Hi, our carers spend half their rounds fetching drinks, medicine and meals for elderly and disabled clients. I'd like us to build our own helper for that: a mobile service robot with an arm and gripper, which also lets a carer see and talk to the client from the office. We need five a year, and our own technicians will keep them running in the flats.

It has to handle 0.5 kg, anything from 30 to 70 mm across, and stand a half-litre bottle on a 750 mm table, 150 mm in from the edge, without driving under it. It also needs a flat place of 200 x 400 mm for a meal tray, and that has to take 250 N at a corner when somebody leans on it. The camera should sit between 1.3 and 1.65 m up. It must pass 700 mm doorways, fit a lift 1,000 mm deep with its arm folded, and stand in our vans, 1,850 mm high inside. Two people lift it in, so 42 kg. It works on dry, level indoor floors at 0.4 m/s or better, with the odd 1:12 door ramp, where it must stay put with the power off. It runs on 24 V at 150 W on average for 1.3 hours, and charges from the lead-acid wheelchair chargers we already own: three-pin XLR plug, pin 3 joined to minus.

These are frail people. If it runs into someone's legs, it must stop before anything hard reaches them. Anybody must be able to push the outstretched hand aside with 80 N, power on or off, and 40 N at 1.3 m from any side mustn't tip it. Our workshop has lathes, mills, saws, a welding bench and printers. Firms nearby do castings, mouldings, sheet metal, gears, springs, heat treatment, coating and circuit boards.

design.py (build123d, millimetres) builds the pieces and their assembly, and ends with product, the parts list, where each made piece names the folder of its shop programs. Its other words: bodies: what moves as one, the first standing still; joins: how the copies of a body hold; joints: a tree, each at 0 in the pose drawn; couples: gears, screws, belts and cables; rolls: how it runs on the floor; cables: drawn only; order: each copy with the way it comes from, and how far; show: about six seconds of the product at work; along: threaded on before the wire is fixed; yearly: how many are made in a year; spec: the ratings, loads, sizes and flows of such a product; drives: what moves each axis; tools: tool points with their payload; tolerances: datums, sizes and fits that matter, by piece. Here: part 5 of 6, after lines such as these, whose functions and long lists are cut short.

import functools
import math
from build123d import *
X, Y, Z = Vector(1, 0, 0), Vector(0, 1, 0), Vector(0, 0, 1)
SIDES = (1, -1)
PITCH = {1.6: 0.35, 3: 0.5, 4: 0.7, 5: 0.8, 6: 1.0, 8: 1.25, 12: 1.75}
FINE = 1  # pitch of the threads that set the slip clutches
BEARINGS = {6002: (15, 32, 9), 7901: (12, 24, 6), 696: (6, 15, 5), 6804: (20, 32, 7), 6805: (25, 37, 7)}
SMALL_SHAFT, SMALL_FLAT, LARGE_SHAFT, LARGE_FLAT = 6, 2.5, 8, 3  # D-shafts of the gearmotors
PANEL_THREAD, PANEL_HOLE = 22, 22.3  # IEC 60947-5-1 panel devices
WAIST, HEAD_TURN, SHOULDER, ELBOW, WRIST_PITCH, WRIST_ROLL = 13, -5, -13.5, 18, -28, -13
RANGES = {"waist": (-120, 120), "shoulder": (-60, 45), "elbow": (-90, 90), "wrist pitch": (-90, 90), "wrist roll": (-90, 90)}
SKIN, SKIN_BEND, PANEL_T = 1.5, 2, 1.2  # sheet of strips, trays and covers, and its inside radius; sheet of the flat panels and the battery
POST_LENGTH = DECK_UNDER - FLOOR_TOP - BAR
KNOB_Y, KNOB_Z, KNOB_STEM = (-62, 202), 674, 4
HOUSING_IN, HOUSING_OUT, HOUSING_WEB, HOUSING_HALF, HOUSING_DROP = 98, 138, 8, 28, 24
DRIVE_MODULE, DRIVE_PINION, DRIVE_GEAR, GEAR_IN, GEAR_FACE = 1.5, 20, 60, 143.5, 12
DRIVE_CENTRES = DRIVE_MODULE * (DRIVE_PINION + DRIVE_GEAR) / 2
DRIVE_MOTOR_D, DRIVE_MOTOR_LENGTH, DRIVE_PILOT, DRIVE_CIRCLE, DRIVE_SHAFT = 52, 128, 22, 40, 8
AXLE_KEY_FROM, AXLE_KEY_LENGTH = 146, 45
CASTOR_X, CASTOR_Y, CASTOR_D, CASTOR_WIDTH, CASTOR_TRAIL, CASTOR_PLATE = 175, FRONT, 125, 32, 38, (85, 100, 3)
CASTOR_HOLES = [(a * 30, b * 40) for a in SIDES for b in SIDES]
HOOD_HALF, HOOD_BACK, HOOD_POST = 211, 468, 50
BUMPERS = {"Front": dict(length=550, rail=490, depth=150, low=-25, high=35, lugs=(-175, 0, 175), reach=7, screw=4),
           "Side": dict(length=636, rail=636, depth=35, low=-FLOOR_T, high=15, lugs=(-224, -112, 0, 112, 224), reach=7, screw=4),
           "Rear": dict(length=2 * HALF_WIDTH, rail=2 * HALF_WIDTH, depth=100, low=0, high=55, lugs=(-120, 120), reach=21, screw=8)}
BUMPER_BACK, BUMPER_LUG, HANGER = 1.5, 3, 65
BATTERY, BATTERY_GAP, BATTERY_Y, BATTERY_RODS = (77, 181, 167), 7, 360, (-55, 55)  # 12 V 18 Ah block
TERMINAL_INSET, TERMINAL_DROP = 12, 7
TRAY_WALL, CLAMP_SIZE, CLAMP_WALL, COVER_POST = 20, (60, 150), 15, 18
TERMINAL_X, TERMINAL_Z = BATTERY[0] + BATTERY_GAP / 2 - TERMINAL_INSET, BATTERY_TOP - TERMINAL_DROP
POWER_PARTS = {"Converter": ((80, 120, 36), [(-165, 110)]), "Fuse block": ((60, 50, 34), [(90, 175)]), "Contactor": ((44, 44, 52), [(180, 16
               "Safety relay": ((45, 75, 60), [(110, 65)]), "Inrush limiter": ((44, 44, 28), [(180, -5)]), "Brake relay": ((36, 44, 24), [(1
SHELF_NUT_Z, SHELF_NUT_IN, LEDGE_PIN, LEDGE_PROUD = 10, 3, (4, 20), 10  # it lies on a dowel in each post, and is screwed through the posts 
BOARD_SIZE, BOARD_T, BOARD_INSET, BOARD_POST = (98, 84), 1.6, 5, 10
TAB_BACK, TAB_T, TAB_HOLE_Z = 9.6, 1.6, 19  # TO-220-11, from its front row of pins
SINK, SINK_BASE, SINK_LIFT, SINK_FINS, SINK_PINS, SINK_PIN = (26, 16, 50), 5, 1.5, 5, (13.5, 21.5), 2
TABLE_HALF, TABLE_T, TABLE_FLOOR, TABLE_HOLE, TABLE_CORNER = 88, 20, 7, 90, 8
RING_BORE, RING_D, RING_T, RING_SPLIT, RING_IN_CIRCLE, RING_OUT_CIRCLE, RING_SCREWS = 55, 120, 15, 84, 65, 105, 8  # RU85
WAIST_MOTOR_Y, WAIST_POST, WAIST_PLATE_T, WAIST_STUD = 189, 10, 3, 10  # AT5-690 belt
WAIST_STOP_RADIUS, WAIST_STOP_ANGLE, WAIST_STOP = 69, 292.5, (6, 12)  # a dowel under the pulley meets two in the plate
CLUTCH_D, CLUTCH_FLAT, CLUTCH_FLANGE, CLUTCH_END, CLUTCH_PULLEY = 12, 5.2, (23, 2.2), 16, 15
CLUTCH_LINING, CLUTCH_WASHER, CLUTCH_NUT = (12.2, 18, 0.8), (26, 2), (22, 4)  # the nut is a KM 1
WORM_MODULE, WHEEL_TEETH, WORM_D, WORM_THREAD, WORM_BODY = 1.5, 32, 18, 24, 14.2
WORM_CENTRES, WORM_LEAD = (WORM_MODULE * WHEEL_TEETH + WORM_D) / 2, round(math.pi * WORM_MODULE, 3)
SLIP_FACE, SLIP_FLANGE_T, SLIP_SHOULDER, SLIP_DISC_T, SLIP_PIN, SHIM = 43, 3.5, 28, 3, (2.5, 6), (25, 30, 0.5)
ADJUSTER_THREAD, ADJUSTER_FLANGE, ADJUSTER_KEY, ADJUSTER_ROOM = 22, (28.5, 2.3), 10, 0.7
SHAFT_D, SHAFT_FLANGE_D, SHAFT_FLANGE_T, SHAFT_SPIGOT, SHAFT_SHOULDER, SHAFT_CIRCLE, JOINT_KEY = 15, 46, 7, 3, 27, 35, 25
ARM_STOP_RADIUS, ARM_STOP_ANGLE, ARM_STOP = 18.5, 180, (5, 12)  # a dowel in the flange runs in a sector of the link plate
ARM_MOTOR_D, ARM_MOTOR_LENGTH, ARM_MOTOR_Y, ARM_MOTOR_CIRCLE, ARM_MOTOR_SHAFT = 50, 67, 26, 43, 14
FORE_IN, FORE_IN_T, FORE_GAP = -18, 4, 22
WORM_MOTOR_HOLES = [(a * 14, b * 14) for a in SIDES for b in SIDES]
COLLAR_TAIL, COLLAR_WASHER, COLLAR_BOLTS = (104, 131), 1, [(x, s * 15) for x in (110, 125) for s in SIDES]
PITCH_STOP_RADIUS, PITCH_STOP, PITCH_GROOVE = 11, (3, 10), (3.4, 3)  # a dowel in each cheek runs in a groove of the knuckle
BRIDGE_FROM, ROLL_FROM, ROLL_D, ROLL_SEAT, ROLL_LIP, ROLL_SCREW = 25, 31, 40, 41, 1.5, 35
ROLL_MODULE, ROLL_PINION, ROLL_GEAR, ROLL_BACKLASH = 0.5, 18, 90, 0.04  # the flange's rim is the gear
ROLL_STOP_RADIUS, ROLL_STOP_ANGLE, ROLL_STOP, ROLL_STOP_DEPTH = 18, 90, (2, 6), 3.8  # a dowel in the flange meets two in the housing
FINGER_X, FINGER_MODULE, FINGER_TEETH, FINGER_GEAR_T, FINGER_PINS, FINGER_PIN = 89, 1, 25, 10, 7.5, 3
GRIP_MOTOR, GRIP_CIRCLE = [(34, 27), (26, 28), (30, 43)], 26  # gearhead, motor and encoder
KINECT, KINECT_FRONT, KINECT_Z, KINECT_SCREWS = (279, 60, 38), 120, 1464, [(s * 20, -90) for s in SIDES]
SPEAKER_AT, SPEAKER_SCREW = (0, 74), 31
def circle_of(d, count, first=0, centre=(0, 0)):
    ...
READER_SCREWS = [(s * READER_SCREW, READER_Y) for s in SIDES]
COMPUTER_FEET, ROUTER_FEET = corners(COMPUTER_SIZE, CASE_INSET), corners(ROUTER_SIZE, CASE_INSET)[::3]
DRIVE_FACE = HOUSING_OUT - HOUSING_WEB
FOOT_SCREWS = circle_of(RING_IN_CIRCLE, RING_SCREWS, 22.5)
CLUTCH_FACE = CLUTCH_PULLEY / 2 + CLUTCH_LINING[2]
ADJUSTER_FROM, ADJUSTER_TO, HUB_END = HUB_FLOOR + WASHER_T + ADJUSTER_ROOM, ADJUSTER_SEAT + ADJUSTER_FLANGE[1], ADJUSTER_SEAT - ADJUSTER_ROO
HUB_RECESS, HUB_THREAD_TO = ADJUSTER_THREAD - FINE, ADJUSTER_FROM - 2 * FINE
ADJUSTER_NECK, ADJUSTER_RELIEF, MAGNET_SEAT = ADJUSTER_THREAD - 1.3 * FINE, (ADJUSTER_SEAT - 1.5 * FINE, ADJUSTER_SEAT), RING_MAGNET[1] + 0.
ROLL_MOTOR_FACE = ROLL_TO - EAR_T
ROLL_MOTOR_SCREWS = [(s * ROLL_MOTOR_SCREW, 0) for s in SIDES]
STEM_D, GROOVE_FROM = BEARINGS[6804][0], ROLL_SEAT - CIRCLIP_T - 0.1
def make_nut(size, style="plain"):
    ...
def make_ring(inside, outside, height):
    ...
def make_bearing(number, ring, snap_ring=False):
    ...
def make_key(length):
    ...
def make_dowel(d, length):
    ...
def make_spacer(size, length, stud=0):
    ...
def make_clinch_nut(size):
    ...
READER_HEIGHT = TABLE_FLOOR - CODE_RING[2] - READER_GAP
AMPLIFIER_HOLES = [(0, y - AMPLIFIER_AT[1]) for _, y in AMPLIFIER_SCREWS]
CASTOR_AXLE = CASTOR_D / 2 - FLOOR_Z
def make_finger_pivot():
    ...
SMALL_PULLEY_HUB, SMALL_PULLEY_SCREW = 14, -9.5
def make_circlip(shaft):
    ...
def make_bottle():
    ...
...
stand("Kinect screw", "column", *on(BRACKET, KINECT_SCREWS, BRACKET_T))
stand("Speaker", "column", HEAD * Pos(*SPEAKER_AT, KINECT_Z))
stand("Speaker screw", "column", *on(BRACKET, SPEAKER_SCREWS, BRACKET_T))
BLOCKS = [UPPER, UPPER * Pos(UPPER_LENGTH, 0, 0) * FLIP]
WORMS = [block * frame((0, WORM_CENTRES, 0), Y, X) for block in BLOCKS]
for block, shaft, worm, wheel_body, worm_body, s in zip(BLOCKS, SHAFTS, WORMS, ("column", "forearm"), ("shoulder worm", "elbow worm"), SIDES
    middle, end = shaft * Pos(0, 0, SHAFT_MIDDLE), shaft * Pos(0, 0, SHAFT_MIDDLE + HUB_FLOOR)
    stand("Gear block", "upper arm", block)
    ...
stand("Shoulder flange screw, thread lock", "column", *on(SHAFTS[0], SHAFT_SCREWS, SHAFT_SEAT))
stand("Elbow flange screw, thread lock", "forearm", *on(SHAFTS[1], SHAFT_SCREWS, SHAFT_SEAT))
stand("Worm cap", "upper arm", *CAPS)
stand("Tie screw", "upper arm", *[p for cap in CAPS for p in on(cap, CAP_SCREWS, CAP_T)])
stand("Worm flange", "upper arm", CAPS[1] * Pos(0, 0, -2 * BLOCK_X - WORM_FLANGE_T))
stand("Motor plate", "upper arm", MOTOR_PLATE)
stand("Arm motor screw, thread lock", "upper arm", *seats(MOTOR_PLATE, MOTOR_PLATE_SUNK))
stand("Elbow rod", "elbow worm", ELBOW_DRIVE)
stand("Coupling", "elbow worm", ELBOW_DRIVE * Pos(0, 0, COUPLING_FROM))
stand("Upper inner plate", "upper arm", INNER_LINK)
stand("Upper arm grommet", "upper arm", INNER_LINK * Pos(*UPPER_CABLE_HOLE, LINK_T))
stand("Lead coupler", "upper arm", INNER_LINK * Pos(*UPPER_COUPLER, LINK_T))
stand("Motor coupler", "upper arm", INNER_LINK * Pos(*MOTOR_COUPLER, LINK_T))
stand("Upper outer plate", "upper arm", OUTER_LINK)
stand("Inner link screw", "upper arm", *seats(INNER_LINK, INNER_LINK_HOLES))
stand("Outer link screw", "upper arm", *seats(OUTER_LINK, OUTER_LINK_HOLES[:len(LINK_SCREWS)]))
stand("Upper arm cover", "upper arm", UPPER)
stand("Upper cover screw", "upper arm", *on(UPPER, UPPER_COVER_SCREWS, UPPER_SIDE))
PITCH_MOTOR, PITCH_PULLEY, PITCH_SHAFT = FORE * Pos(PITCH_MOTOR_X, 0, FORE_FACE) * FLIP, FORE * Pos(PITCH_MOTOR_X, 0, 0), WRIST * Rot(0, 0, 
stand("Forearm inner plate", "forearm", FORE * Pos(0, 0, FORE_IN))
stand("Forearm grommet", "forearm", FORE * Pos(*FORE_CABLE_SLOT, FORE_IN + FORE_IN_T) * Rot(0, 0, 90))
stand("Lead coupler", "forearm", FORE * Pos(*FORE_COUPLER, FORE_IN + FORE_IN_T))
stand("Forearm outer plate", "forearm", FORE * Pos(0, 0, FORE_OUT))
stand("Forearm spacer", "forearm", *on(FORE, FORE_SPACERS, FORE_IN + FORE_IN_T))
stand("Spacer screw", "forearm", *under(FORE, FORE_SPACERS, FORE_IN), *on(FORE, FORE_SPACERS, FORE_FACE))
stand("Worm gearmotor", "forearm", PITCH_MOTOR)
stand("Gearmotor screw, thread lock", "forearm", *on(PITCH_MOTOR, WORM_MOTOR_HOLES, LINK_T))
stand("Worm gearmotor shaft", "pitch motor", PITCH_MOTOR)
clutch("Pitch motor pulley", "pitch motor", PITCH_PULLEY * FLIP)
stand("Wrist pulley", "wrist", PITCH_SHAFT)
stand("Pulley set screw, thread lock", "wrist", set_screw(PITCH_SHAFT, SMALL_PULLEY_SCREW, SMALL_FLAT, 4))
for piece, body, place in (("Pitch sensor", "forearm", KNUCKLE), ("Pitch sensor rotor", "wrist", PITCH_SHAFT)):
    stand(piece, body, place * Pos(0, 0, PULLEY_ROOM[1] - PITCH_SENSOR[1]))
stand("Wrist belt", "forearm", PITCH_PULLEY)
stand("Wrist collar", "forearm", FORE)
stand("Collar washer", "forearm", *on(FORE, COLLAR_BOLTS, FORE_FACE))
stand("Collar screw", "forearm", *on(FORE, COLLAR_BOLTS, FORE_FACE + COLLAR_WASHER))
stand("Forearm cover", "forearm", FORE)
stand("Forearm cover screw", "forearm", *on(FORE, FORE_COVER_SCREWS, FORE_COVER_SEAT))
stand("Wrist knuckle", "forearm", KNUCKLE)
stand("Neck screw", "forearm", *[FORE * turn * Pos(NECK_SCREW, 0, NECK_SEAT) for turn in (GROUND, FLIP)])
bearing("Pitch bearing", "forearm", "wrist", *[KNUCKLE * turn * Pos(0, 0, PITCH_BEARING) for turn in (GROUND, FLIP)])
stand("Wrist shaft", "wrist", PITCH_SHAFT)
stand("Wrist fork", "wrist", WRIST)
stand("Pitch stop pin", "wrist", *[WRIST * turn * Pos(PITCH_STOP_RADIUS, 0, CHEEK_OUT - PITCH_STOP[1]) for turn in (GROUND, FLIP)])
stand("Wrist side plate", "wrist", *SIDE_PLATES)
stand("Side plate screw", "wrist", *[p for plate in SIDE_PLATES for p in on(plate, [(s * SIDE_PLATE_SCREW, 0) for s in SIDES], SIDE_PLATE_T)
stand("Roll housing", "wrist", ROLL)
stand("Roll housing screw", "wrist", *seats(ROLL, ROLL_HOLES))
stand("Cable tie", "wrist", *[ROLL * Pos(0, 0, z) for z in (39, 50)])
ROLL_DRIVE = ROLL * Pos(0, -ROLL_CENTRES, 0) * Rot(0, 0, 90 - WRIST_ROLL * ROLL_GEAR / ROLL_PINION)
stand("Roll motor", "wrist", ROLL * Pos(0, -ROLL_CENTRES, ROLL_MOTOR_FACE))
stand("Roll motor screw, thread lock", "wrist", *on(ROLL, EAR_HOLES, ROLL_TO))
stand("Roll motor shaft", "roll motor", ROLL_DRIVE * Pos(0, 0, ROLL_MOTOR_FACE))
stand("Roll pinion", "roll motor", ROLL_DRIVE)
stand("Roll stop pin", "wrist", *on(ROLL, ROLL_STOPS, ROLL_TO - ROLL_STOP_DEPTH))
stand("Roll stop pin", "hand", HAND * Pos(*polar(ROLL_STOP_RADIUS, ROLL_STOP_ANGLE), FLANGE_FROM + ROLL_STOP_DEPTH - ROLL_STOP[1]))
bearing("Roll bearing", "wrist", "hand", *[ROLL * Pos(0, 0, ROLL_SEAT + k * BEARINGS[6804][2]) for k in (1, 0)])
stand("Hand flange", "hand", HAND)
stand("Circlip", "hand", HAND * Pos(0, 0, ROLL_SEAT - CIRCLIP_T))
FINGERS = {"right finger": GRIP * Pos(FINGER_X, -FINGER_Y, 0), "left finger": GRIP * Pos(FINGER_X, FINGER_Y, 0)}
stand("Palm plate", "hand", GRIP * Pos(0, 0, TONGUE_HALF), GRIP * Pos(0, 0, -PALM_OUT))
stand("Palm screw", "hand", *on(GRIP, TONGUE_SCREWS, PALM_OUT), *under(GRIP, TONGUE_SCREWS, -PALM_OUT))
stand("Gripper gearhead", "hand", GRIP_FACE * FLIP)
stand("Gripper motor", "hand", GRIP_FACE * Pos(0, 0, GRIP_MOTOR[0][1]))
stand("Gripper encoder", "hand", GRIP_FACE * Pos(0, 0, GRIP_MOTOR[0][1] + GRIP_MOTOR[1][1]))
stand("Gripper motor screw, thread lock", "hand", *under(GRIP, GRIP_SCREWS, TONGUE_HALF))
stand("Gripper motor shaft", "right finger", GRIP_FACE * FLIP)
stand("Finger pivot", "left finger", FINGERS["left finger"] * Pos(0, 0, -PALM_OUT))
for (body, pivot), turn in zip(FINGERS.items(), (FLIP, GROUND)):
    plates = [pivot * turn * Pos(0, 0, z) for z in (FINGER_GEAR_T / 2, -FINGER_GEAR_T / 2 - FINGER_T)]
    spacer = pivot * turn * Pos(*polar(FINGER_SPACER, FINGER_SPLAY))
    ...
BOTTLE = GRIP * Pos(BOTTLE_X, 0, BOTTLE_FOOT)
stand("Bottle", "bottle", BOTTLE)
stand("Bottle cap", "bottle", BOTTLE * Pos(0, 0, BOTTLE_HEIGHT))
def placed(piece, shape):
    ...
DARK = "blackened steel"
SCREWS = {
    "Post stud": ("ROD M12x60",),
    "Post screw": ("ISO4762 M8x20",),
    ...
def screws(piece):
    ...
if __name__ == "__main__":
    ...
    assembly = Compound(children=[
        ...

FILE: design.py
        *placed("Roll bearing inner ring", make_bearing(6804, "inner")),  # Roll bearing inner ring
        *placed("Axle key", make_key(AXLE_KEY_LENGTH)),  # Axle key
        *placed("Joint key", make_key(JOINT_KEY)),  # Joint key
        *placed("Circlip", make_circlip(STEM_D)),  # Circlip
        *placed("Finger pivot", make_finger_pivot()),  # Finger pivot
        *placed("Finger dowel", make_dowel(3, 13)),  # Finger dowel
        *placed("Waist stop pin", make_dowel(*WAIST_STOP)),  # Waist stop pin
        *placed("Arm stop pin", make_dowel(*ARM_STOP)),  # Arm stop pin
        *placed("Pitch stop pin", make_dowel(*PITCH_STOP)),  # Pitch stop pin
        *placed("Roll stop pin", make_dowel(*ROLL_STOP)),  # Roll stop pin
        *placed("Slip pin", make_dowel(*SLIP_PIN)),  # Slip pin
        *placed("Ledge pin", make_dowel(*LEDGE_PIN)),  # Ledge pin
        *placed("Bumper hanger", make_spacer(8, HANGER)),  # Bumper hanger
        *placed("Hood post", make_spacer(4, HOOD_POST, 5)),  # Hood post
        *placed("Cover post", make_spacer(6, COVER_POST)),  # Cover post
        *placed("Waist post", make_spacer(4, WAIST_POST, WAIST_STUD)),  # Waist post
        *placed("Forearm spacer", make_spacer(4, FORE_GAP)),  # Forearm spacer
        *placed("Finger spacer", make_spacer(3, FINGER_GEAR_T)),  # Finger spacer
        *placed("Board standoff", make_ring(3, 4.2, BOARD_POST)),  # Board standoff
        *placed("Bracket nut", make_clinch_nut(5)),  # Bracket nut
        *placed("Shelf nut", make_clinch_nut(4)),  # Shelf nut
        *placed("Lip spacer", make_ring(5.3, 15, SKIN_BEND)),  # Lip spacer
        *placed("Collar washer", make_ring(3.2, 9, COLLAR_WASHER)),  # Collar washer
        *placed("Deck washer", make_ring(13, 24, 2.5)),  # Deck washer
        *placed("Dome nut", make_nut(12, "dome")),  # Dome nut
        *placed("Battery nut", make_nut(6, "nylon")),  # Battery nut
        *placed("Castor nut", make_nut(8, "nylon")),  # Castor nut
        *placed("Bottle", make_bottle()),  # Bottle
        *placed("Bottle cap", make_bottle_cap()),  # Bottle cap
        *screws("Post stud"),  # Post stud
        *screws("Post screw"),  # Post screw
        *screws("Bearer screw"),  # Bearer screw
        *screws("Outrigger screw"),  # Outrigger screw
        *screws("Lip screw"),  # Lip screw
        *screws("Bumper screw"),  # Bumper screw
        *screws("Hanger screw"),  # Hanger screw
        *screws("Socket screw"),  # Socket screw
        *screws("Panel screw"),  # Panel screw
        *screws("Hood screw"),  # Hood screw
        *screws("Battery rod"),  # Battery rod
        *screws("Battery cover screw"),  # Battery cover screw
        *screws("Lug screw"),  # Lug screw
        *screws("Shelf screw"),  # Shelf screw
        *screws("Board screw"),  # Board screw
        *screws("Heat sink screw"),  # Heat sink screw
        *screws("Case screw"),  # Case screw
        *screws("Drive motor screw, thread lock"),  # Drive motor screw, thread lock
        *screws("Pinion set screw, thread lock"),  # Pinion set screw, thread lock
        *screws("End screw, thread lock"),  # End screw, thread lock
        *screws("Housing screw"),  # Housing screw
        *screws("Castor screw"),  # Castor screw
        *screws("Turntable screw"),  # Turntable screw
        *screws("Ring screw"),  # Ring screw
        *screws("Foot screw"),  # Foot screw
        *screws("Tube screw, thread lock"),  # Tube screw, thread lock
        *screws("Waist plate screw"),  # Waist plate screw
        *screws("Gearmotor screw, thread lock"),  # Gearmotor screw, thread lock
        *screws("Pulley set screw, thread lock"),  # Pulley set screw, thread lock
        *screws("Belt cover screw"),  # Belt cover screw
        *screws("Amplifier screw"),  # Amplifier screw
        *screws("Read head screw"),  # Read head screw
        *screws("Pinch screw"),  # Pinch screw
        *screws("Bracket screw, thread lock"),  # Bracket screw, thread lock
        *screws("Helmet screw"),  # Helmet screw
        *screws("Kinect screw"),  # Kinect screw
        *screws("Speaker screw"),  # Speaker screw
        *screws("Joint sensor screw"),  # Joint sensor screw
        *screws("Shoulder flange screw, thread lock"),  # Shoulder flange screw, thread lock
        *screws("Elbow flange screw, thread lock"),  # Elbow flange screw, thread lock
        *screws("Tie screw"),  # Tie screw
        *screws("Arm motor screw, thread lock"),  # Arm motor screw, thread lock
        *screws("Inner link screw"),  # Inner link screw
        *screws("Outer link screw"),  # Outer link screw
        *screws("Upper cover screw"),  # Upper cover screw
        *screws("Spacer screw"),  # Spacer screw
        *screws("Collar screw"),  # Collar screw
        *screws("Forearm cover screw"),  # Forearm cover screw
        *screws("Neck screw"),  # Neck screw
        *screws("Side plate screw"),  # Side plate screw
        *screws("Roll housing screw"),  # Roll housing screw
        *screws("Roll motor screw, thread lock"),  # Roll motor screw, thread lock
        *screws("Palm screw"),  # Palm screw
        *screws("Gripper motor screw, thread lock"),  # Gripper motor screw, thread lock
        *screws("Finger set screw, thread lock"),  # Finger set screw, thread lock
        *screws("Finger screw"),  # Finger screw
    ])


# ---------------------------------------------------------------- The product
SHEET, BAR_ALLOY = "aluminium 5052-H32", "aluminium 6061-T6"
BLACK, ANODISED, BEIGE = "black paint", "black anodised", "#dcc58f plastic"
HELMET_NAME, KINECT_NAME = "flip-up motorcycle helmet, size XL", "Kinect depth camera with microphones, 12 V 12 W"
HEADLIGHT_NAME, STOP_NAME = "LED headlight 68 mm square, 12 V 3 W, M22", "emergency stop, latching mushroom 40 mm, two opening contacts 24 V 6 A, M22"
DRIVE_MOTOR_NAME = "brushed DC planetary gear motor 24 V 40 W, 19:1, with optical encoder, suppression capacitors and spring-applied brake 0.12 N m with hand release"
ARM_MOTOR_NAME = "brushed DC gear motor 24 V 20 W, 25:1, with encoder and suppression capacitors"
WORM_MOTOR_NAME = "self-locking worm gear motor 24 V 11 W, 260:1, 20 rpm, 2 N m, 8 mm D-shaft in two ball bearings, with encoder and suppression capacitors"
ROLL_MOTOR_NAME = "micro gear motor 24 V 2 W, 250:1, with encoder and suppression capacitor"
GRIP_MOTOR_NAME = "planetary gear motor 24 V 5 W, 516:1, 8 mm D-shaft, with encoder and suppression capacitors"
WHEEL_NAME, CASTOR_NAME, BOTTLE_NAME = "rubber-tyred wheel 200 x 40, keyed bore 15", "swivel castor 125 mm with plate", "PET bottle 0.5 l, nearly empty"
GROMMET_NAME, LARGE_GROMMET_NAME = "push-in cable grommet 22", "push-in cable grommet 50"
WORM_BEARING_NAME = "angular contact ball bearing 7901, 12 x 24 x 6, 30 degrees, sealed"
RING_NAME, AXLE_BEARING_NAME = "crossed roller bearing RU85, 55 x 120 x 15, sealed", "ball bearing 6002-2RS-NR, 15 x 32 x 9, with snap ring"
BUMPER_NAMES = {end: "foam safety bumper {depth} x {0} x {length} on an aluminium rail {rail} long, with 8k2 contact strip, 24 V".format(size["high"] - size["low"], **size) for end, size in BUMPERS.items()}
PITCH_SENSOR_NAME = "absolute hollow-shaft angle sensor, 6 mm D-hole, 5 V 0.1 W"


def made(material, finish):
    return {"material": material, "finish": finish}


def unit(name, finish, material, grams, threads=None):
    return {"bought": name, "finish": finish, "material": material, "grams": grams, **({"threads": threads} if threads else {})}


def standard(name, finish=None):
    return {"bought": name, **({"finish": finish} if finish else {})}


def thread(is_male, d, pitch, start, end):
    return {"male": is_male, "d": d, "pitch": pitch, "from": list(start), "to": list(end)}


def male(d, pitch, z0, z1):
    return [thread(True, d, pitch, (0, 0, z0), (0, 0, z1))]


def female(d, points, z0, z1):
    return [thread(False, d, PITCH[d], (x, y, z0), (x, y, z1)) for x, y in points]


BARREL = male(PANEL_THREAD, 1.5, 0, -12)
PIECES = {
    "Floor plate": made(SHEET, BLACK),
    "Post": dict(made(BAR_ALLOY, "aluminium"), threads=female(12, [(0, 0)], POST_LENGTH, POST_LENGTH - 24)),
    "Cross rail": made(BAR_ALLOY, "aluminium"),
    "Bearer": made(BAR_ALLOY, "aluminium"),
    "Outrigger": made(BAR_ALLOY, "aluminium"),
    "Deck": made(SHEET, "gloss black paint"),
    "Front panel": made(SHEET, BLACK),
    "Rear panel": made(SHEET, BLACK),
    "Side panel": made(SHEET, BLACK),
    "Corner strip": made(SHEET, BLACK),
    "Wheel hood": made(SHEET, BLACK),
    "Shelf": made(SHEET, "aluminium"),
    "Battery tray": made(SHEET, "aluminium"),
    "Battery clamp": made(SHEET, "aluminium"),
    "Battery cover": made(SHEET, BLACK),
    "Driver board": made("FR4", "green plastic"),
    "Light driver board": made("FR4", "green plastic"),
    "Axle housing": made(BAR_ALLOY, "aluminium"),
    "Axle": made("steel C45", "steel"),
    "Axle gear": made("acetal (POM)", "white plastic"),
    "Drive pinion": made("steel C45", "steel"),
    "End washer": made("steel C45", "steel"),
    "Turntable plate": made(BAR_ALLOY, ANODISED),
    "Waist pulley": made(BAR_ALLOY, ANODISED),
    "Pulley flange": made(SHEET, ANODISED),
    "Column foot": made(BAR_ALLOY, "aluminium"),
    "Column tube": made(BAR_ALLOY, "aluminium"),
    "Column clamp": made(BAR_ALLOY, ANODISED),
    "Waist motor plate": made(SHEET, "aluminium"),
    "Clutch sleeve": dict(made("brass C360", "brass"), threads=male(CLUTCH_D, FINE, CLUTCH_END, CLUTCH_FACE)),
    "Clutch washer": made("stainless steel 304", "steel"),
    "Belt cover": made(SHEET, BLACK),
    "Head bracket": made(SHEET, BLACK),
    "Gear block": made(BAR_ALLOY, "aluminium"),
    "Gear lid": made(BAR_ALLOY, ANODISED),
    "Joint shaft": made("steel C45", "steel"),
    "Worm": made("steel C45", "steel"),
    "Slip hub": dict(made("steel C45", "steel"), threads=[thread(False, ADJUSTER_THREAD, FINE, (0, 0, HUB_END), (0, 0, HUB_THREAD_TO))]),
    "Slip disc": made("alloy steel 42CrMo4", "steel"),
    "Adjusting plug": dict(made("alloy steel 42CrMo4", "steel"), threads=male(ADJUSTER_THREAD, FINE, ADJUSTER_FROM, ADJUSTER_RELIEF[0])),
    "Worm cap": made("steel C45", "zinc steel"),
    "Worm flange": made(BAR_ALLOY, "aluminium"),
    "Motor plate": made(BAR_ALLOY, "aluminium"),
    "Elbow rod": made("steel C45", "steel"),
    "Coupling": made("steel C45", "steel"),
    "Upper inner plate": made(BAR_ALLOY, ANODISED),
    "Upper outer plate": made(BAR_ALLOY, ANODISED),
    "Upper arm cover": made("PA12", "black plastic"),
    "Forearm inner plate": made(BAR_ALLOY, ANODISED),
    "Forearm outer plate": made(BAR_ALLOY, ANODISED),
    "Forearm cover": made("PA12", "black plastic"),
    "Wrist collar": made("PA12", "black plastic"),
    "Wrist knuckle": made("PA12", BEIGE),
    "Wrist fork": made("PA12", BEIGE),
    "Wrist shaft": made("steel C45", "steel"),
    "Wrist side plate": made(BAR_ALLOY, "aluminium"),
    "Roll housing": made(BAR_ALLOY, "aluminium"),
    "Hand flange": made(BAR_ALLOY, "aluminium"),
    "Palm plate": made("brass C260", "brass"),
    "Finger plate": made("brass C260", "brass"),
    "Finger gear": made("brass C360", "brass"),
    "Helmet shell": unit(HELMET_NAME, "gloss black plastic", "ABS", 810),
    "Helmet liner": unit(HELMET_NAME, "black foam", "foam", 130),
    "Chin bar": unit(HELMET_NAME, "gloss black plastic", "ABS", 150),
    "Chin button": unit(HELMET_NAME, "red plastic", "ABS", 2),
    "Visor": unit(HELMET_NAME, "clear", "PC", 85),
    "Left pivot cover": unit(HELMET_NAME, "silver paint", "ABS", 4),
    "Right pivot cover": unit(HELMET_NAME, "silver paint", "ABS", 4),
    "Kinect": unit(KINECT_NAME, "black plastic", "ABS", 450, female(4, KINECT_SCREWS, 0, 9)),
    "Kinect lens": unit(KINECT_NAME, "#8a8f7a plastic", "glass", 1),
    "Speaker": unit("active loudspeaker 50 mm, 5 V 2 W", "black plastic", "ABS", 60, female(4, [(s * SPEAKER_SCREW, 0) for s in SIDES], 0, 5)),
    "Lower bellows": unit("rod bellows 88/113 x 335, window cut", "black rubber", "rubber", 190),
    "Bellows band clamp": dict(unit("stepless ear band clamp 92 x 7", "black paint", "stainless steel 304", 12), flexible=True),
    "Upper bellows": unit("rod bellows 88/113 x 350, 60 cuff", "black rubber", "rubber", 260),
    "Headlight": unit(HEADLIGHT_NAME, "black plastic", "ABS", 50, BARREL),
    "Headlight lens": unit(HEADLIGHT_NAME, "chrome", "PC", 10),
    "Side lamp": unit("flat amber LED lamp 48 mm, 10.5 high, 12 V 1 W, M22", "#f08a00 plastic", "PC", 25, BARREL),
    "Side knob": unit("nylon bumper 13 x 13 with M4 stud", "#efe8d4 plastic", "PA6", 3, male(KNOB_STEM, PITCH[KNOB_STEM], 0, -7)),
    "Knob nut": standard("ISO4032 M4"),
    "Ultrasonic sensor": unit("ultrasonic range sensor 40 kHz, 5 V 0.1 W, M22", "#2b2420 plastic", "ABS", 18, BARREL),
    **{f"{end} bumper": unit(BUMPER_NAMES[end], "black foam", "foam", grams) for end, grams in zip(BUMPERS, (380, 109, 200))},
    **{f"{end} bumper rail": unit(BUMPER_NAMES[end], ANODISED, "aluminium 6063-T6", grams) for end, grams in zip(BUMPERS, (125, 61, 127))},
    "Emergency stop switch": unit(STOP_NAME, "chrome", "zinc", 60, BARREL),
    "Emergency stop button": unit(STOP_NAME, "red plastic", "PC", 9),
    "Key switch": unit("key switch 24 V 20 A, M22", "chrome", "zinc", 60, BARREL),
    "Charge socket": unit("female XLR chassis socket, D-size, three poles, 50 V 16 A", "black plastic", "PA6-GF30 V0", 20),
    "Socket nut": standard("ISO4032 M3"),
    "Reset button": unit("push button 24 V 1 A, M22", "blue plastic", "PC", 25, BARREL),
    "Aerial": unit("2.4 GHz aerial, bulkhead M8", "black plastic", "TPE", 20, male(8, 1.25, 0, -14)),
    "Panel nut": unit("panel nut M22 x 1.5", "black plastic", "PA6", 2, [dict(BARREL[0], male=False, to=[0, 0, 4])]),
    "Aerial nut": standard("ISO4035 M8"),
    "Battery": unit("sealed lead battery 12 V 18 Ah", "dark grey plastic", "ABS", 5400),
    "Converter": unit("DC converter 24 V to 12 V 8 A and 5 V 3 A, fused outputs", "aluminium", BAR_ALLOY, 320),
    "Fuse block": unit("fuse block with minus bar, fuses 15 A, 5 A and 2 A", "black plastic", "PBT-GF30 V0", 80),
    "Contactor": unit("contactor 24 V 40 A with coil diode and mirror contact", "grey plastic", "PBT-GF30 V0", 130),
    "Safety relay": unit("two-channel safety relay 24 V 3 W, with three safety contacts 6 A, two 8k2 bumper inputs, inhibit input, monitored reset and contactor feedback", "yellow plastic", "PA6-GF30 V0", 180),
    "Inrush limiter": unit("DC inrush limiter 24 V 16 A: 4.7 ohm, bridged by its relay after 0.15 s", "grey plastic", "PBT-GF30 V0", 60),
    "Brake relay": unit("brake relay 24 V 2 A, 5 V input with watchdog, with suppressor diode for fast drop-out", "grey plastic", "PBT-GF30 V0", 40),
    "Bridge": unit("H-bridge LMD18200T, 55 V 3 A, TO-220-11", "black plastic", "copper", 6),
    "Heat sink": unit("heat sink 26 x 16 x 50 with solder pins, 9 K/W", ANODISED, "aluminium 6063-T6", 32,
                      [thread(False, 3, PITCH[3], (0, TAB_BACK, TAB_HOLE_Z), (0, TAB_BACK + SINK_BASE + 2, TAB_HOLE_Z))]),
    "Controller": unit("LM3S6965 controller board, 5 V 1 W", "#1d5a34 plastic", "FR4", 50),
    "Arm controller": unit("six-axis controller board with Ethernet, six encoder and eight analogue inputs, 5 V 1.5 W", "#1d5a34 plastic", "FR4", 50),
    "Computer": unit("fanless computer 12 V 15 W", "dark grey paint", BAR_ALLOY, 750, female(4, COMPUTER_FEET, 0, 9)),
    "Router": unit("wireless router 12 V 4 W with outside aerial", "white plastic", "ABS", 180, female(4, ROUTER_FEET, 0, 9)),
    "Sensor amplifier": unit("amplifier 5 V 0.5 W for a magnetic read head", "black plastic", "ABS", 15, female(3, AMPLIFIER_HOLES, 0, 7)),
    "Read head": unit("magnetic read head, absolute, 5 V 0.2 W", "black plastic", "PBT-GF30", 5, female(3, READER_SCREWS, 0, READER_HEIGHT)),
    "Code ring": unit("absolute magnetic code ring 80 x 55 x 2", "steel", "stainless steel 430", 32),
    "Joint sensor": unit("absolute magnetic angle sensor, 12 bit, 5 V 0.1 W", "black plastic", "PBT-GF30", 4),
    "Sensor magnet": unit("ring magnet 16 x 12 x 2, magnetised across", "nickel", "steel", 1.3),
    "Pitch sensor": unit(PITCH_SENSOR_NAME, "black plastic", "PBT-GF30", 2.5),
    "Pitch sensor rotor": unit(PITCH_SENSOR_NAME, "white plastic", "acetal (POM)", 0.5),
    "Lead coupler": unit("holder with keyed six-way plug pairs, 1.25 mm pitch, 50 V 1 A, and strain relief", "white plastic", "PA6", 6),
    "Motor coupler": unit("holder with two keyed Micro-Fit 2 x 3 plug pairs, 50 V 5 A, and strain relief", "black plastic", "PA6", 8),
    "Shelf grommet": unit(LARGE_GROMMET_NAME, "black rubber", "rubber", 3),
    "Floor grommet": unit(LARGE_GROMMET_NAME, "black rubber", "rubber", 3),
    "Battery grommet": unit(GROMMET_NAME, "black rubber", "rubber", 1),
    "Tube grommet": unit(GROMMET_NAME, "black rubber", "rubber", 1),
    "Upper arm grommet": unit("oval cable grommet 34 x 14", "black rubber", "rubber", 1),
    "Forearm grommet": unit("oval cable grommet 26 x 9", "black rubber", "rubber", 1),
    "Drive motor": unit(DRIVE_MOTOR_NAME, "black paint", "steel", 950, female(4, circle_of(DRIVE_CIRCLE, 4, 45), 0, -8)),
    "Drive brake": unit(DRIVE_MOTOR_NAME, "zinc steel", "steel", 180),
    "Drive motor shaft": unit(DRIVE_MOTOR_NAME, "steel", "steel", 20),
    "Wheel": unit(WHEEL_NAME, "grey plastic", "PA6", 190),
    "Tyre": unit(WHEEL_NAME, "black rubber", "rubber", 520),
    "Castor plate": unit(CASTOR_NAME, "zinc steel", "steel", 200),
    "Castor fork": unit(CASTOR_NAME, "zinc steel", "steel", 270),
    "Castor wheel": unit(CASTOR_NAME, "grey rubber", "PA6", 200),
    "Worm gearmotor": unit(WORM_MOTOR_NAME, "zinc steel", "zinc", 290, female(4, WORM_MOTOR_HOLES, 0, -7)),
    "Worm gearmotor shaft": unit(WORM_MOTOR_NAME, "steel", "steel", 12),
    "Arm motor": unit(ARM_MOTOR_NAME, "#d8cfa8 paint", "steel", 400, female(4, circle_of(ARM_MOTOR_CIRCLE, 4, 45), 0, -8)),
    "Arm motor shaft": unit(ARM_MOTOR_NAME, "steel", "steel", 5),
    "Roll motor": unit(ROLL_MOTOR_NAME, "brass", "steel", 12, female(1.6, ROLL_MOTOR_SCREWS, 0, -2.2)),
    "Roll motor shaft": unit(ROLL_MOTOR_NAME, "steel", "steel", 1),
    "Roll pinion": unit("brass pinion, module 0.5, 18 teeth, 3 mm D-bore", "brass", "brass C360", 3),
    "Gripper gearhead": unit(GRIP_MOTOR_NAME, "grey paint", "steel", 95, female(3, circle_of(GRIP_CIRCLE, 4, 45), 0, -8)),
    "Gripper motor": unit(GRIP_MOTOR_NAME, "zinc steel", "steel", 55),
    "Gripper encoder": unit(GRIP_MOTOR_NAME, "black plastic", "ABS", 20),
    "Gripper motor shaft": unit(GRIP_MOTOR_NAME, "steel", "steel", 10),
    "Worm wheel": unit("throated worm wheel, module 1.5, 32 teeth, one start, right hand, centrifugally cast CuSn12, bore 25", "bronze", "phosphor bronze", 125),
    "Slip lining": unit("carbon friction lining for wet running, 43 x 25.2 x 0.5, friction 0.10 to 0.14", "dark grey plastic", "phenolic laminate", 0.7),
    "Disc spring": unit("disc spring DIN 2093, 50 x 25.4 x 2.5, 3.9 high when free", "blackened steel", "spring steel", 29),
    "Spring shim": unit("hardened shim ring 25 x 30 x 0.5", "steel", "spring steel", 0.8),
    "Clutch lining": unit("dry friction lining 18 x 12.2 x 0.8, friction 0.3", "brown plastic", "phenolic laminate", 0.2),
    "Clutch spring": unit("disc spring DIN 2093 C 25, 25 x 12.2 x 0.7, 1.6 high when free", "blackened steel", "spring steel", 2),
    "Clutch nut, thread lock": unit("slotted lock nut DIN 981 KM 1, M12 x 1", "steel", "steel", 7, [thread(False, CLUTCH_D, FINE, (0, 0, 0), (0, 0, CLUTCH_NUT[1]))]),
    "Small pulley": unit("AT5 pulley, 15 teeth, two flanges, 15 wide, plain bore 12", "steel", "steel", 30),
    "Pitch motor pulley": unit("GT3 pulley, 3 mm pitch, 20 teeth, one flange, 15 wide, plain bore 12", "steel", "steel", 16),
    "Wrist pulley": unit("GT3 pulley, 3 mm pitch, 20 teeth, 6 mm D-bore", "steel", "steel", 28,
                         [thread(False, 3, PITCH[3], (SMALL_PULLEY_HUB / 2, 0, SMALL_PULLEY_SCREW), (SMALL_FLAT, 0, SMALL_PULLEY_SCREW))]),
    "Waist belt": unit("toothed belt AT5-690, 12 mm wide, steel cord", "black rubber", "TPU", 28),
    "Wrist belt": unit("toothed belt GT3, 3 mm pitch, 582 long, 9 mm wide, glass cord", "black rubber", "rubber", 14),
    "Finger tip": unit("silicone end cap for 8 x 1.5 strip", "white rubber", "silicone", 1),
    "Cable tie": dict(unit("cable tie 3.5 mm", "black plastic", "PA6", 1), flexible=True),
    "Waist bearing outer ring": unit(RING_NAME, "steel", "bearing steel 100Cr6", 620),
    "Waist bearing inner ring": unit(RING_NAME, "steel", "bearing steel 100Cr6", 350, female(5, FOOT_SCREWS, RING_T, 0)),
    "Axle bearing outer ring": unit(AXLE_BEARING_NAME, "steel", "bearing steel 100Cr6", 23),
    "Axle bearing inner ring": unit(AXLE_BEARING_NAME, "steel", "bearing steel 100Cr6", 9),
    "Joint bearing outer ring": standard("BEARING 6805"),
    "Joint bearing inner ring": standard("BEARING 6805"),
    "Worm bearing outer ring": unit(WORM_BEARING_NAME, "steel", "bearing steel 100Cr6", 8),
    "Worm bearing inner ring": unit(WORM_BEARING_NAME, "steel", "bearing steel 100Cr6", 3),
    "Pitch bearing outer ring": standard("BEARING 696"),
    "Pitch bearing inner ring": standard("BEARING 696"),
    "Roll bearing outer ring": standard("BEARING 6804"),
    "Roll bearing inner ring": standard("BEARING 6804"),
    "Axle key": unit("parallel key DIN 6885 A 5 x 5 x 45", "steel", "steel C45", 9),
    "Joint key": unit("parallel key DIN 6885 A 5 x 5 x 25", "steel", "steel C45", 5),
    "Circlip": dict(unit("circlip DIN 471, 20 mm", "blackened steel", "spring steel", 1.3), flexible=True),
    "Finger pivot": unit("D-shaft 8 x 20", "steel", "steel C45", 7),
    "Finger dowel": standard("ISO2338 3x13"),
    "Waist stop pin": standard("ISO2338 6x12"),
    "Arm stop pin": unit("hardened dowel pin ISO 8734, 5 x 12", "steel", "bearing steel 100Cr6", 1.8),
    "Pitch stop pin": standard("ISO2338 3x10"),
    "Roll stop pin": standard("ISO2338 2x6"),
    "Slip pin": standard("ISO2338 2.5x6"),
    "Ledge pin": standard("ISO2338 4x20"),
    "Bumper hanger": unit("hex spacer M8 x 65", "aluminium", BAR_ALLOY, 19, female(8, [(0, 0)], 0, HANGER)),
    "Hood post": unit("hex standoff M4 x 50, male and female", "aluminium", BAR_ALLOY, 6, male(4, PITCH[4], 0, -5) + female(4, [(0, 0)], HOOD_POST, HOOD_POST - 10)),
    "Cover post": unit("coupling nut DIN 6334 M6 x 18", "zinc steel", "steel", 8, female(6, [(0, 0)], 0, COVER_POST)),
    "Waist post": unit("hex standoff M4 x 10, male and female", "brass", "brass C360", 3, male(4, PITCH[4], 0, -WAIST_STUD) + female(4, [(0, 0)], WAIST_POST, 1)),
    "Forearm spacer": unit("hex spacer M4 x 22", "aluminium", BAR_ALLOY, 2, female(4, [(0, 0)], 0, FORE_GAP)),
    "Finger spacer": unit("hex spacer M3 x 10", "zinc steel", "steel", 1.5, female(3, [(0, 0)], 0, FINGER_GEAR_T)),
    "Board standoff": standard("STANDOFF M3x10"),
    "Bracket nut": standard("CLINCH M5"),
    "Shelf nut": standard("CLINCH M4"),
    "Lip spacer": unit("thick washer DIN 7349 M5, 15 x 2", "zinc steel", "steel", 2.4),
    "Collar washer": unit("thick washer DIN 7349 M3", "zinc steel", "steel", 0.4),
    "Deck washer": standard("ISO7089 M12"),
    "Dome nut": standard("DIN1587 M12", DARK),
    "Battery nut": standard("ISO7040 M6"),
    "Castor nut": standard("ISO7040 M8"),
    "Bottle": dict(unit(BOTTLE_NAME, "clear", "PET", 80), prop=True),
    "Bottle cap": dict(unit(BOTTLE_NAME, "#3a4660 plastic", "HDPE", 3), prop=True),
    **{piece: standard(*size) for piece, size in SCREWS.items()},
}
for piece, entry in PIECES.items():
    if "bought" not in entry:
        entry["folder"] = piece.lower().replace(" ", "_")

def copies(piece, *numbers):
    return [f"{piece}-{k}" for k in numbers or range(1, len(PLACES[piece]) + 1)]


def put(piece, *numbers, way=Z, travel=40, both=(), **more):
    """Steps that bring these copies along their own axis; both names the other parts of a bought unit."""
    steps = {}
    for k in numbers or range(1, len(PLACES[piece]) + 1):
        key = (*aim(PLACES[piece][k - 1], way), k * bool(both))
        steps.setdefault(key, []).extend(f"{name}-{k}" for name in (piece, *both))
    return [{"put": names, "from": list(key[:3]), "travel": travel, **more} for key, names in steps.items()]


def put_bearing(piece, *numbers, **more):
    return put(f"{piece} outer ring", *numbers, both=[f"{piece} inner ring"], **more)


def group(name, steps, where, way, travel):
    return [{"group": name, "steps": steps}, {"put": [f"@{name}"], "from": aim(where, way), "travel": travel}]


def laid_in(piece, how):
    return [{"put": [copy], "in_place": how} for copy in copies(piece)]


def drive_unit(k):
    inner, outer, four = 2 * k - 1, 2 * k, range(4 * k - 3, 4 * k + 1)
    return (put("Axle housing", k) + put("Drive motor", k, way=-Z, travel=70, both=["Drive motor shaft", "Drive brake"]) + put("Drive motor screw, thread lock", *four)
            + put_bearing("Axle bearing", inner) + put("Axle", k, travel=60) + put_bearing("Axle bearing", outer, travel=80)
            + put("End washer", inner) + put("End screw, thread lock", inner) + put("Drive pinion", k) + put("Pinion set screw, thread lock", k, travel=12)
            + put("Axle key", k, way=X, travel=10) + put("Axle gear", k, travel=70) + put("Wheel", k, both=["Tyre"]) + put("End washer", outer) + put("End screw, thread lock", outer))


def worm_drive(k, rear):
    """The slip hub is set to its torque on the bench; the worm is screwed into mesh, and the closed drive then goes on its shaft as one."""
    near, far = 2 * k - 1, 2 * k
    hub = (put("Slip hub", k) + put("Slip lining", near) + put("Worm wheel", k) + put("Slip lining", far) + put("Slip pin", near, far, travel=10) + put("Slip disc", k)
           + put("Disc spring", k) + put("Spring shim", k) + put_bearing("Joint bearing", far) + put("End washer", 4 + k) + put("Adjusting plug", k) + put("Sensor magnet", k, travel=15))
    return (put("Gear block", k) + put_bearing("Joint bearing", near) + group(f"slip hub {k}", hub, BLOCKS[k - 1], Z, 50) + put("Gear lid", k, travel=20)
            + put("Worm", k, way=-Z, travel=70, lead=WORM_LEAD, at=spot(WORMS[k - 1], 0, 0, 0)) + put_bearing("Worm bearing", near, far)
            + rear + put("Worm cap", k) + put("Tie screw", near, far, travel=80))


def clutch_pulley(k, pulley):
    return put("Clutch lining", 2 * k - 1) + put(pulley)


def clutch_nut(k):
    """The nut is drawn up until the pulley slips at its torque."""
    return put("Clutch lining", 2 * k) + put("Clutch washer", k) + put("Clutch spring", k) + put("Clutch nut, thread lock", k)


def joint_shaft(k):
    return put("Joint shaft", k) + put("Arm stop pin", k, travel=15) + put("Joint key", k, way=X, travel=10)


def joint_end(k):
    return put("End screw, thread lock", 4 + k) + put("Joint sensor", k, travel=15) + put("Joint sensor screw", 2 * k - 1, 2 * k, travel=15)


def cooled_bridge(k):
    return group(f"bridge {k}", put("Heat sink", k) + put("Bridge", k, way=-Y) + put("Heat sink screw", k), GROUND, Z, 20)


def finger(k):
    pair = (2 * k - 1, 2 * k)
    return (put("Finger gear", k) + put("Finger dowel", *pair) + put("Finger plate", pair[1], way=-Z) + put("Finger spacer", k) + put("Finger plate", pair[0])
            + put("Finger screw", *pair) + put("Finger tip", *pair, way=X))


DRIVER_STEPS = [s for k in (1, 2) for s in group(f"driver {k}", put("Driver board", k) + cooled_bridge(2 * k - 1) + cooled_bridge(2 * k), GROUND, Z, 40)]
SHELF_STEPS = (put("Shelf") + put("Shelf nut", travel=10) + put("Board standoff", way=-Z) + put("Shelf grommet", travel=15) + DRIVER_STEPS + put("Light driver board") + put("Controller") + put("Arm controller")
               + put("Board screw") + put("Computer") + put("Router") + put("Case screw"))
MOTOR_STEPS = put("Motor plate") + put("Arm motor", way=-Z, both=["Arm motor shaft"]) + put("Arm motor screw, thread lock") + put("Coupling")
ARM_DRIVE_STEPS = (worm_drive(1, group("arm motors", MOTOR_STEPS, UPPER, -X, 40)) + put("Elbow rod", travel=30)
                   + group("elbow drive", worm_drive(2, put("Worm flange", way=-Z)), UPPER, X, 40))
UPPER_ARM_STEPS = (put("Upper inner plate") + put("Upper arm grommet", travel=15) + put("Lead coupler", 1) + put("Motor coupler")
                   + group("arm drives", ARM_DRIVE_STEPS, UPPER, Z, 60) + put("Inner link screw") + put("Upper outer plate") + put("Outer link screw"))
ROLL_STEPS = (put("Roll housing") + put("Roll stop pin", 1, 2, travel=10) + put_bearing("Roll bearing", way=-Z) + put("Roll motor", way=-Z, both=["Roll motor shaft"])
              + put("Roll motor screw, thread lock") + group("hand flange", put("Hand flange") + put("Roll stop pin", 3, way=-Z, travel=30), ROLL, Z, 40)
              + laid_in("Circlip", "opened") + put("Roll pinion", travel=20))
# The endless belt is pushed through the neck until it hangs out below; it takes the pulley in with it, and only then does the shaft go through
WRIST_STEPS = (put("Wrist knuckle") + put("Pitch sensor", way=-Y, both=["Pitch sensor rotor"]) + [{"put": ["Wrist pulley-1"], "from": aim(KNUCKLE, -Y), "travel": 40}] + laid_in("Wrist belt", "threaded")
               + put_bearing("Pitch bearing") + put("Wrist fork", way=X, travel=60) + put("Wrist shaft", travel=65) + put("Pulley set screw, thread lock", travel=25)
               + put("Pitch stop pin", travel=15) + put("Wrist side plate") + put("Side plate screw")
               + group("roll drive", ROLL_STEPS, ROLL, Z, 40) + put("Roll housing screw") + laid_in("Cable tie", "tied") + put("Wrist collar", way=-X, travel=240) + put("Neck screw"))
PITCH_STEPS = (put("Forearm outer plate") + put("Forearm spacer", way=-Z) + put("Spacer screw", 4, 5, 6) + put("Worm gearmotor", 2, way=-Z, both=["Worm gearmotor shaft"])
               + put("Gearmotor screw, thread lock", 5, 6, 7, 8) + put("Clutch sleeve", 2) + clutch_pulley(2, "Pitch motor pulley"))
FOREARM_STEPS = (put("Forearm inner plate") + put("Forearm grommet", travel=15) + put("Lead coupler", 2) + joint_shaft(2) + put("Elbow flange screw, thread lock")
                 + group("wrist", WRIST_STEPS, FORE, Z, 50) + group("pitch drive", PITCH_STEPS, FORE, Z, 50)
                 + clutch_nut(2) + put("Spacer screw", 1, 2, 3) + put("Collar washer") + put("Collar screw") + put("Forearm cover", travel=60) + put("Forearm cover screw"))
GRIPPER_STEPS = (put("Palm plate", 1) + put("Gripper gearhead", way=-Z, both=["Gripper motor", "Gripper encoder", "Gripper motor shaft"]) + put("Gripper motor screw, thread lock")
                 + group("right finger", finger(1), GRIP, -Z, 30) + put("Finger set screw, thread lock", 1, travel=15)
                 + group("left finger", finger(2), GRIP, -Z, 30) + put("Finger pivot", way=-Z) + put("Finger set screw, thread lock", 2, travel=15))
# Service: the batteries lie under their own cover; a side panel comes off with its two corner strips, and opens fuses and boards.
# A wheel comes out downward with its drive, whose four screws lie under the wheel hood.
# The forearm is unplugged at its coupler and comes off by the end screw under the elbow's sensor; then the upper arm's cover comes off,
# and opens its two couplers and the shoulder's end screw. The worm drives need no greasing; a slip hub is set again by its plug, under the sensor.
# The belt cover slides off backward; for a new waist belt the cables are unplugged and the tube is lifted off its foot, and for a new
# wrist belt the collar comes off and the wrist shaft is drawn. Both belts are tensioned by sliding their motors, before the thread lock sets.
ORDER = (put("Floor plate") + put("Floor grommet", travel=15)
         + group("left drive", drive_unit(1), GROUND, -Z, 110) + group("right drive", drive_unit(2), GROUND, -Z, 110) + put("Housing screw")
         + put("Castor plate", way=-Z, both=["Castor fork", "Castor wheel"]) + put("Castor screw") + [{"put": [f"Castor nut-{k}"], "path": [[0, 0, -14], [x, 0, 0]]} for k, (x, _) in enumerate(2 * CASTOR_HOLES, 1)]
         + [step for name in POWER_PARTS for step in put(name)] + put("Lug screw")
         + group("rear bumper", put("Rear bumper rail", both=["Rear bumper"]) + put("Bumper hanger") + put("Hanger screw", 1, 2), GROUND, Y, 60) + put("Hanger screw", 3, 4)
         + put("Post") + put("Post screw") + put("Post stud") + put("Ledge pin", travel=15) + group("shelf", SHELF_STEPS, GROUND, Z, 330) + put("Shelf screw")
         + group("top frame", put("Bearer") + put("Cross rail", way=-Y) + put("Bearer screw") + put("Outrigger", way=Y) + put("Outrigger screw", travel=50), GROUND, Z, 50)
         + group("deck", put("Deck") + put("Emergency stop switch", travel=50, both=["Emergency stop button"]) + put("Panel nut", 10, travel=45) + put("Read head") + put("Read head screw"), GROUND, Z, 70)
         + put("Deck washer") + put("Dome nut") + [{"put": copies("Lip spacer"), "from": [0, 0, -1], "travel": 30}] + put("Lip screw") + put("Waist post")
         + put("Turntable plate") + put("Waist stop pin", 1, 2) + put("Turntable screw")
         + group("waist bearing", put_bearing("Waist bearing") + put("Code ring", way=-Z), GROUND, Z, 40) + put("Ring screw") + group("big pulley", put("Waist pulley") + put("Waist stop pin", 3, way=-Z, travel=15), GROUND, Z, 40)
         + group("waist drive", put("Waist motor plate") + put("Worm gearmotor", 1, way=-Z, both=["Worm gearmotor shaft"]) + put("Gearmotor screw, thread lock", 1, 2, 3, 4)
                 + group("waist clutch", put("Clutch sleeve", 1) + clutch_pulley(1, "Small pulley") + clutch_nut(1), GROUND, Z, 40), GROUND, Z, 50)
         + laid_in("Waist belt", "threaded") + put("Waist plate screw") + put("Pulley flange") + put("Column foot") + put("Foot screw")
         + group("belt cover", put("Belt cover") + put("Sensor amplifier") + put("Amplifier screw"), GROUND, Z, 110) + put("Belt cover screw")
         + put("Column tube", travel=60) + put("Tube screw, thread lock") + put("Tube grommet", travel=15) + put("Lower bellows", travel=740) + laid_in("Bellows band clamp", "tied")  # it is wrapped round and crimped
         + put("Column clamp", 1, travel=480) + put("Pinch screw", 1, 2) + joint_shaft(1) + put("Shoulder flange screw, thread lock") + put("Upper bellows", travel=410)
         + put("Column clamp", 2, travel=60) + put("Pinch screw", 3, 4)
         + group("head bracket", put("Head bracket") + put("Bracket nut", travel=10) + put("Speaker") + put("Speaker screw"), GROUND, Z, 60) + put("Bracket screw, thread lock")
         + put("Helmet shell", travel=170, both=["Helmet liner", "Chin bar", "Chin button", "Visor", "Left pivot cover", "Right pivot cover"]) + put("Helmet screw")
         + [{"put": ["Kinect-1", *copies("Kinect lens")], "from": aim(HEAD, X), "travel": 290}] + put("Kinect screw", travel=150)
         + group("upper arm", UPPER_ARM_STEPS, UPPER, Z, 60) + joint_end(1) + put("Upper arm cover", travel=60) + put("Upper cover screw")
         + group("forearm", FOREARM_STEPS, FORE, Z, 70) + joint_end(2)
         + group("gripper", GRIPPER_STEPS, GRIP, Z, 40) + put("Palm plate", 2, way=-Z) + put("Palm screw")
         + [{"put": ["Rear panel-1"], "path": [[0, 10, 0], [500, 0, 0]]}] + put("Battery grommet", travel=15) + put("Key switch", travel=50) + put("Charge socket") + put("Reset button", travel=50)
         + put("Aerial") + put("Aerial nut") + put("Panel nut", 8, 9, travel=45) + put("Socket screw") + put("Socket nut")
         + [{"group": "front panel", "steps": put("Front panel") + put("Headlight", both=["Headlight lens"]) + put("Ultrasonic sensor") + put("Panel nut", 1, 2, 3, 4, 5)},
            {"put": ["@front panel"], "path": [[0, -5, 0], [0, 0, 8], [0, -100, 0]]}]
         + group("left panel", put("Side panel", 1) + put("Side lamp", 1) + put("Panel nut", 6) + put("Side knob", 1, 2) + put("Knob nut", 1, 2), GROUND, X, 40)
         + group("right panel", put("Side panel", 2) + put("Side lamp", 2) + put("Panel nut", 7) + put("Side knob", 3, 4) + put("Knob nut", 3, 4), GROUND, -X, 40)
         + put("Corner strip", 1, 2, way=-Z, travel=30) + [{"put": [f"Corner strip-{k}"], "path": [[0, 5, 0], [60 * s, 0, 0]]} for k, s in zip((3, 4), SIDES)]
         + put("Panel screw", travel=15) + put("Hood post") + put("Wheel hood", way=-Z, travel=80) + put("Hood screw")
         + put("Battery tray", travel=60) + put("Battery", travel=60) + put("Battery rod", travel=210) + put("Battery clamp")
         + [{"put": [f"Battery nut-{k}"], "path": [[0, 0, -14], [0, 9 * y, 0]]} for k, y in enumerate(BATTERY_RODS, 1)] + put("Battery nut", 3, 4)
         + put("Cover post") + put("Battery cover", way=Y, travel=240) + put("Battery cover screw")
         + put("Side bumper rail", way=-Y, both=["Side bumper"]) + put("Front bumper rail", way=-Y, both=["Front bumper"]) + put("Bumper screw", travel=15)
         + put("Bottle", way=Z, travel=70, both=["Bottle cap"]))

# Standoffs, shelf nuts and bracket nuts are clinched; the finger tips are stretched on, and are drawn at the strip's size
JOINS = ([[c, "Shelf-1", "press"] for c in copies("Board standoff") + copies("Shelf nut")] + [[c, "Head bracket-1", "press"] for c in copies("Bracket nut")]
         + [[c, "Column tube-1", "clamp"] for c in copies("Column clamp")]
         + [["Lower bellows-1", "Column foot-1", "clamp"], ["Bellows band clamp-1", "Lower bellows-1", "clamp"], ["Upper bellows-1", "Column tube-1", "press"]]
         + [[f"Pitch bearing outer ring-{k}", "Wrist knuckle-1", "press"] for k in (1, 2)]
         + [[f"Finger dowel-{k}", f"Finger gear-{(k + 1) // 2}", "press"] for k in range(1, 5)]
         + [[f"Finger dowel-{k}", f"Finger plate-{n}", "press"] for pair in ((1, 2), (3, 4)) for k in pair for n in pair]
         + [[f"Finger tip-{k}", f"Finger plate-{k}", "press"] for k in range(1, 5)]
         + [["Code ring-1", "Waist bearing inner ring-1", "glue"], ["Upper arm grommet-1", "Upper inner plate-1", "press"], ["Forearm grommet-1", "Forearm inner plate-1", "press"]]
         + [["Floor grommet-1", "Floor plate-1", "press"], ["Shelf grommet-1", "Shelf-1", "press"], ["Tube grommet-1", "Column tube-1", "press"]]
         + [[c, "Rear panel-1", "press"] for c in copies("Battery grommet")] + [[f"Ledge pin-{k}", f"Post-{k}", "press"] for k in range(1, 5)]
         + [[f"{piece}-{k}", f"Driver board-{(k + 1) // 2}", "solder"] for piece in ("Bridge", "Heat sink") for k in range(1, 5)]
         + [[f"{piece}-{k}", f"{seat}-{k}", how] for k in (1, 2) for piece, seat, how in (
             ("Gear lid", "Gear block", "press"), ("Arm stop pin", "Joint shaft", "press"), ("Joint key", "Joint shaft", "press"),
             ("Sensor magnet", "Adjusting plug", "glue"), ("Clutch sleeve", "Worm gearmotor shaft", "glue"))]
         + [[f"{piece}-{k}", f"{seat}-{(k + 1) // 2}", how] for k in range(1, 5) for piece, seat, how in (("Slip pin", "Slip hub", "press"), ("Slip lining", "Worm wheel", "glue"))]
         + [[pin, f"{seat}-1", "press"] for piece, seats_of in (("Waist stop pin", ("Turntable plate", "Turntable plate", "Waist pulley")),
                                                               ("Roll stop pin", ("Roll housing", "Roll housing", "Hand flange"))) for pin, seat in zip(copies(piece), seats_of)]
         + [[pin, "Wrist fork-1", "glue"] for pin in copies("Pitch stop pin")] + [["Pitch sensor-1", "Wrist knuckle-1", "glue"], ["Motor coupler-1", "Upper inner plate-1", "glue"]]
         + [["Lead coupler-1", "Upper inner plate-1", "glue"], ["Lead coupler-2", "Forearm inner plate-1", "glue"], ["Roll pinion-1", "Roll motor shaft-1", "glue"]]
         + [[foam, rail, "glue"] for end in BUMPERS for foam, rail in zip(copies(f"{end} bumper"), copies(f"{end} bumper rail"))]  # as they are sold
         + [[c, "Roll housing-1", "tie"] for c in copies("Cable tie")])


def hinge(name, parent, child, where, axis=Z, limits=None, **more):
    return {"name": name, "type": "hinge", "on": parent, "moves": child, "at": spot(where, 0, 0, 0), "axis": aim(where, axis), **({"range": limits} if limits else {}), **more}


def about(pose, joint):
    """A range from the straight pose, counted from the pose as drawn."""
    return [end - pose for end in RANGES[joint]]


JOINTS = [
    *[j for (side, drive), s in zip(DRIVES.items(), SIDES) for j in (
        hinge(f"{side} wheel", "base", f"{side} wheel", drive * Pos(0, 0, HOUSING_OUT), s * Z),
        hinge(f"{side} motor", "base", f"{side} motor", drive * Pos(DRIVE_CENTRES, 0, DRIVE_FACE), s * Z))],
    *[j for side, castor in CASTORS.items() for j in (
        hinge(f"{side} swivel", "base", f"{side} fork", castor * Pos(0, 0, -12)),
        hinge(f"{side} castor", f"{side} fork", f"{side} castor", castor * Pos(0, CASTOR_TRAIL, CASTOR_AXLE), X))],
    hinge("waist", "base", "column", DECK * Pos(0, 0, TABLE_FLOOR + RING_T / 2), Z, about(WAIST, "waist")),
    hinge("waist motor", "base", "waist motor", WAIST_MOTOR),
    hinge("shoulder", "column", "upper arm", UPPER, Z, about(SHOULDER, "shoulder")),
    hinge("shoulder worm", "upper arm", "shoulder worm", WORMS[0]),
    hinge("elbow", "upper arm", "forearm", BLOCKS[1], -Z, about(ELBOW, "elbow")),
    hinge("elbow worm", "upper arm", "elbow worm", WORMS[1]),
    hinge("wrist pitch", "forearm", "wrist", WRIST, Z, about(WRIST_PITCH, "wrist pitch")),
    hinge("pitch motor", "forearm", "pitch motor", PITCH_PULLEY),
    hinge("wrist roll", "wrist", "hand", ROLL * Pos(0, 0, ROLL_SEAT + BEARINGS[6804][2]), Z, about(WRIST_ROLL, "wrist roll")),
    hinge("roll motor", "wrist", "roll motor", ROLL_DRIVE * Pos(0, 0, ROLL_MOTOR_FACE)),
    hinge("gripper", "hand", "right finger", FINGERS["right finger"], -Z, [-11, 49]),
    hinge("left finger", "hand", "left finger", FINGERS["left finger"], Z, [-11, 49]),
    {"name": "bottle", "type": "slide", "on": "hand", "moves": "bottle", "at": spot(BOTTLE, 0, 0, 0), "axis": aim(BOTTLE, Z), "range": [0, 120], "loose": True},
]
COUPLES = [
    *[{"follows": f"{side} motor", "drive": f"{side} wheel", "ratio": -DRIVE_GEAR / DRIVE_PINION, "between": [f"Drive pinion-{k}", f"Axle gear-{k}"]} for k, side in enumerate(DRIVES, 1)],
    {"follows": "waist motor", "drive": "waist", "between": ["Small pulley-1", "Waist pulley-1"], "belt": "Waist belt-1"},
    {"follows": "shoulder worm", "drive": "shoulder", "ratio": -WHEEL_TEETH, "between": ["Worm-1", "Worm wheel-1"]},
    {"follows": "elbow worm", "drive": "elbow", "ratio": -WHEEL_TEETH, "between": ["Worm-2", "Worm wheel-2"]},
    {"follows": "pitch motor", "drive": "wrist pitch", "between": ["Pitch motor pulley-1", "Wrist pulley-1"], "belt": "Wrist belt-1"},
    {"follows": "roll motor", "drive": "wrist roll", "ratio": -ROLL_GEAR / ROLL_PINION, "between": ["Roll pinion-1", "Hand flange-1"]},
    {"follows": "left finger", "drive": "gripper", "ratio": 1, "between": ["Finger gear-2", "Finger gear-1"]},
]


def drive(joint, motor, k, rated, peak, speed, shaft=None, **more):
    return {"joint": joint, "by": [f"{motor}-{k}", f"{shaft or motor} shaft-{k}"], "rated": rated, "peak": peak, "speed": speed, **more}


def cable(d, finish, *legs):
    """A cable along straight runs with rounded corners; each leg is a body, a place, and corners measured from that place."""
    bodies, points = zip(*[(body, (place * Pos(Vector(p))).position) for body, place, *run in legs for p in run])
    runs = [b - a for a, b in zip(points, points[1:])]
    stops = [(bodies[0], points[0], runs[0])]
    for body, corner, before, after in zip(bodies[1:], points[1:], runs, runs[1:]):
        reach = min(before.length / 2, after.length / 2, 35)
        for at, way in ((corner - before.normalized() * reach, before), (corner + after.normalized() * reach, after)):
            if (at - stops[-1][1]).length > 1:
                stops.append((body, at, way))
    stops.append((bodies[-1], points[-1], runs[-1]))
    return {"d": d, "finish": finish, "through": [[body, [round(v, 2) for v in at], [round(v, 4) for v in way.normalized()]] for body, at, way in stops]}


def in_base(*corners):
    return ("base", GROUND, *corners)


def lead(at, length=45, way=Z):
    """A terminal, and the corner in front of it."""
    return [Vector(at), Vector(at) + way * length]


def battery_terminal(side):
    """A front terminal, and the way from it through the rear panel."""
    return lead((side * TERMINAL_X, BATTERY_Y - BATTERY[1] / 2 + TERMINAL_INSET - 1, TERMINAL_Z), 90, -Y)
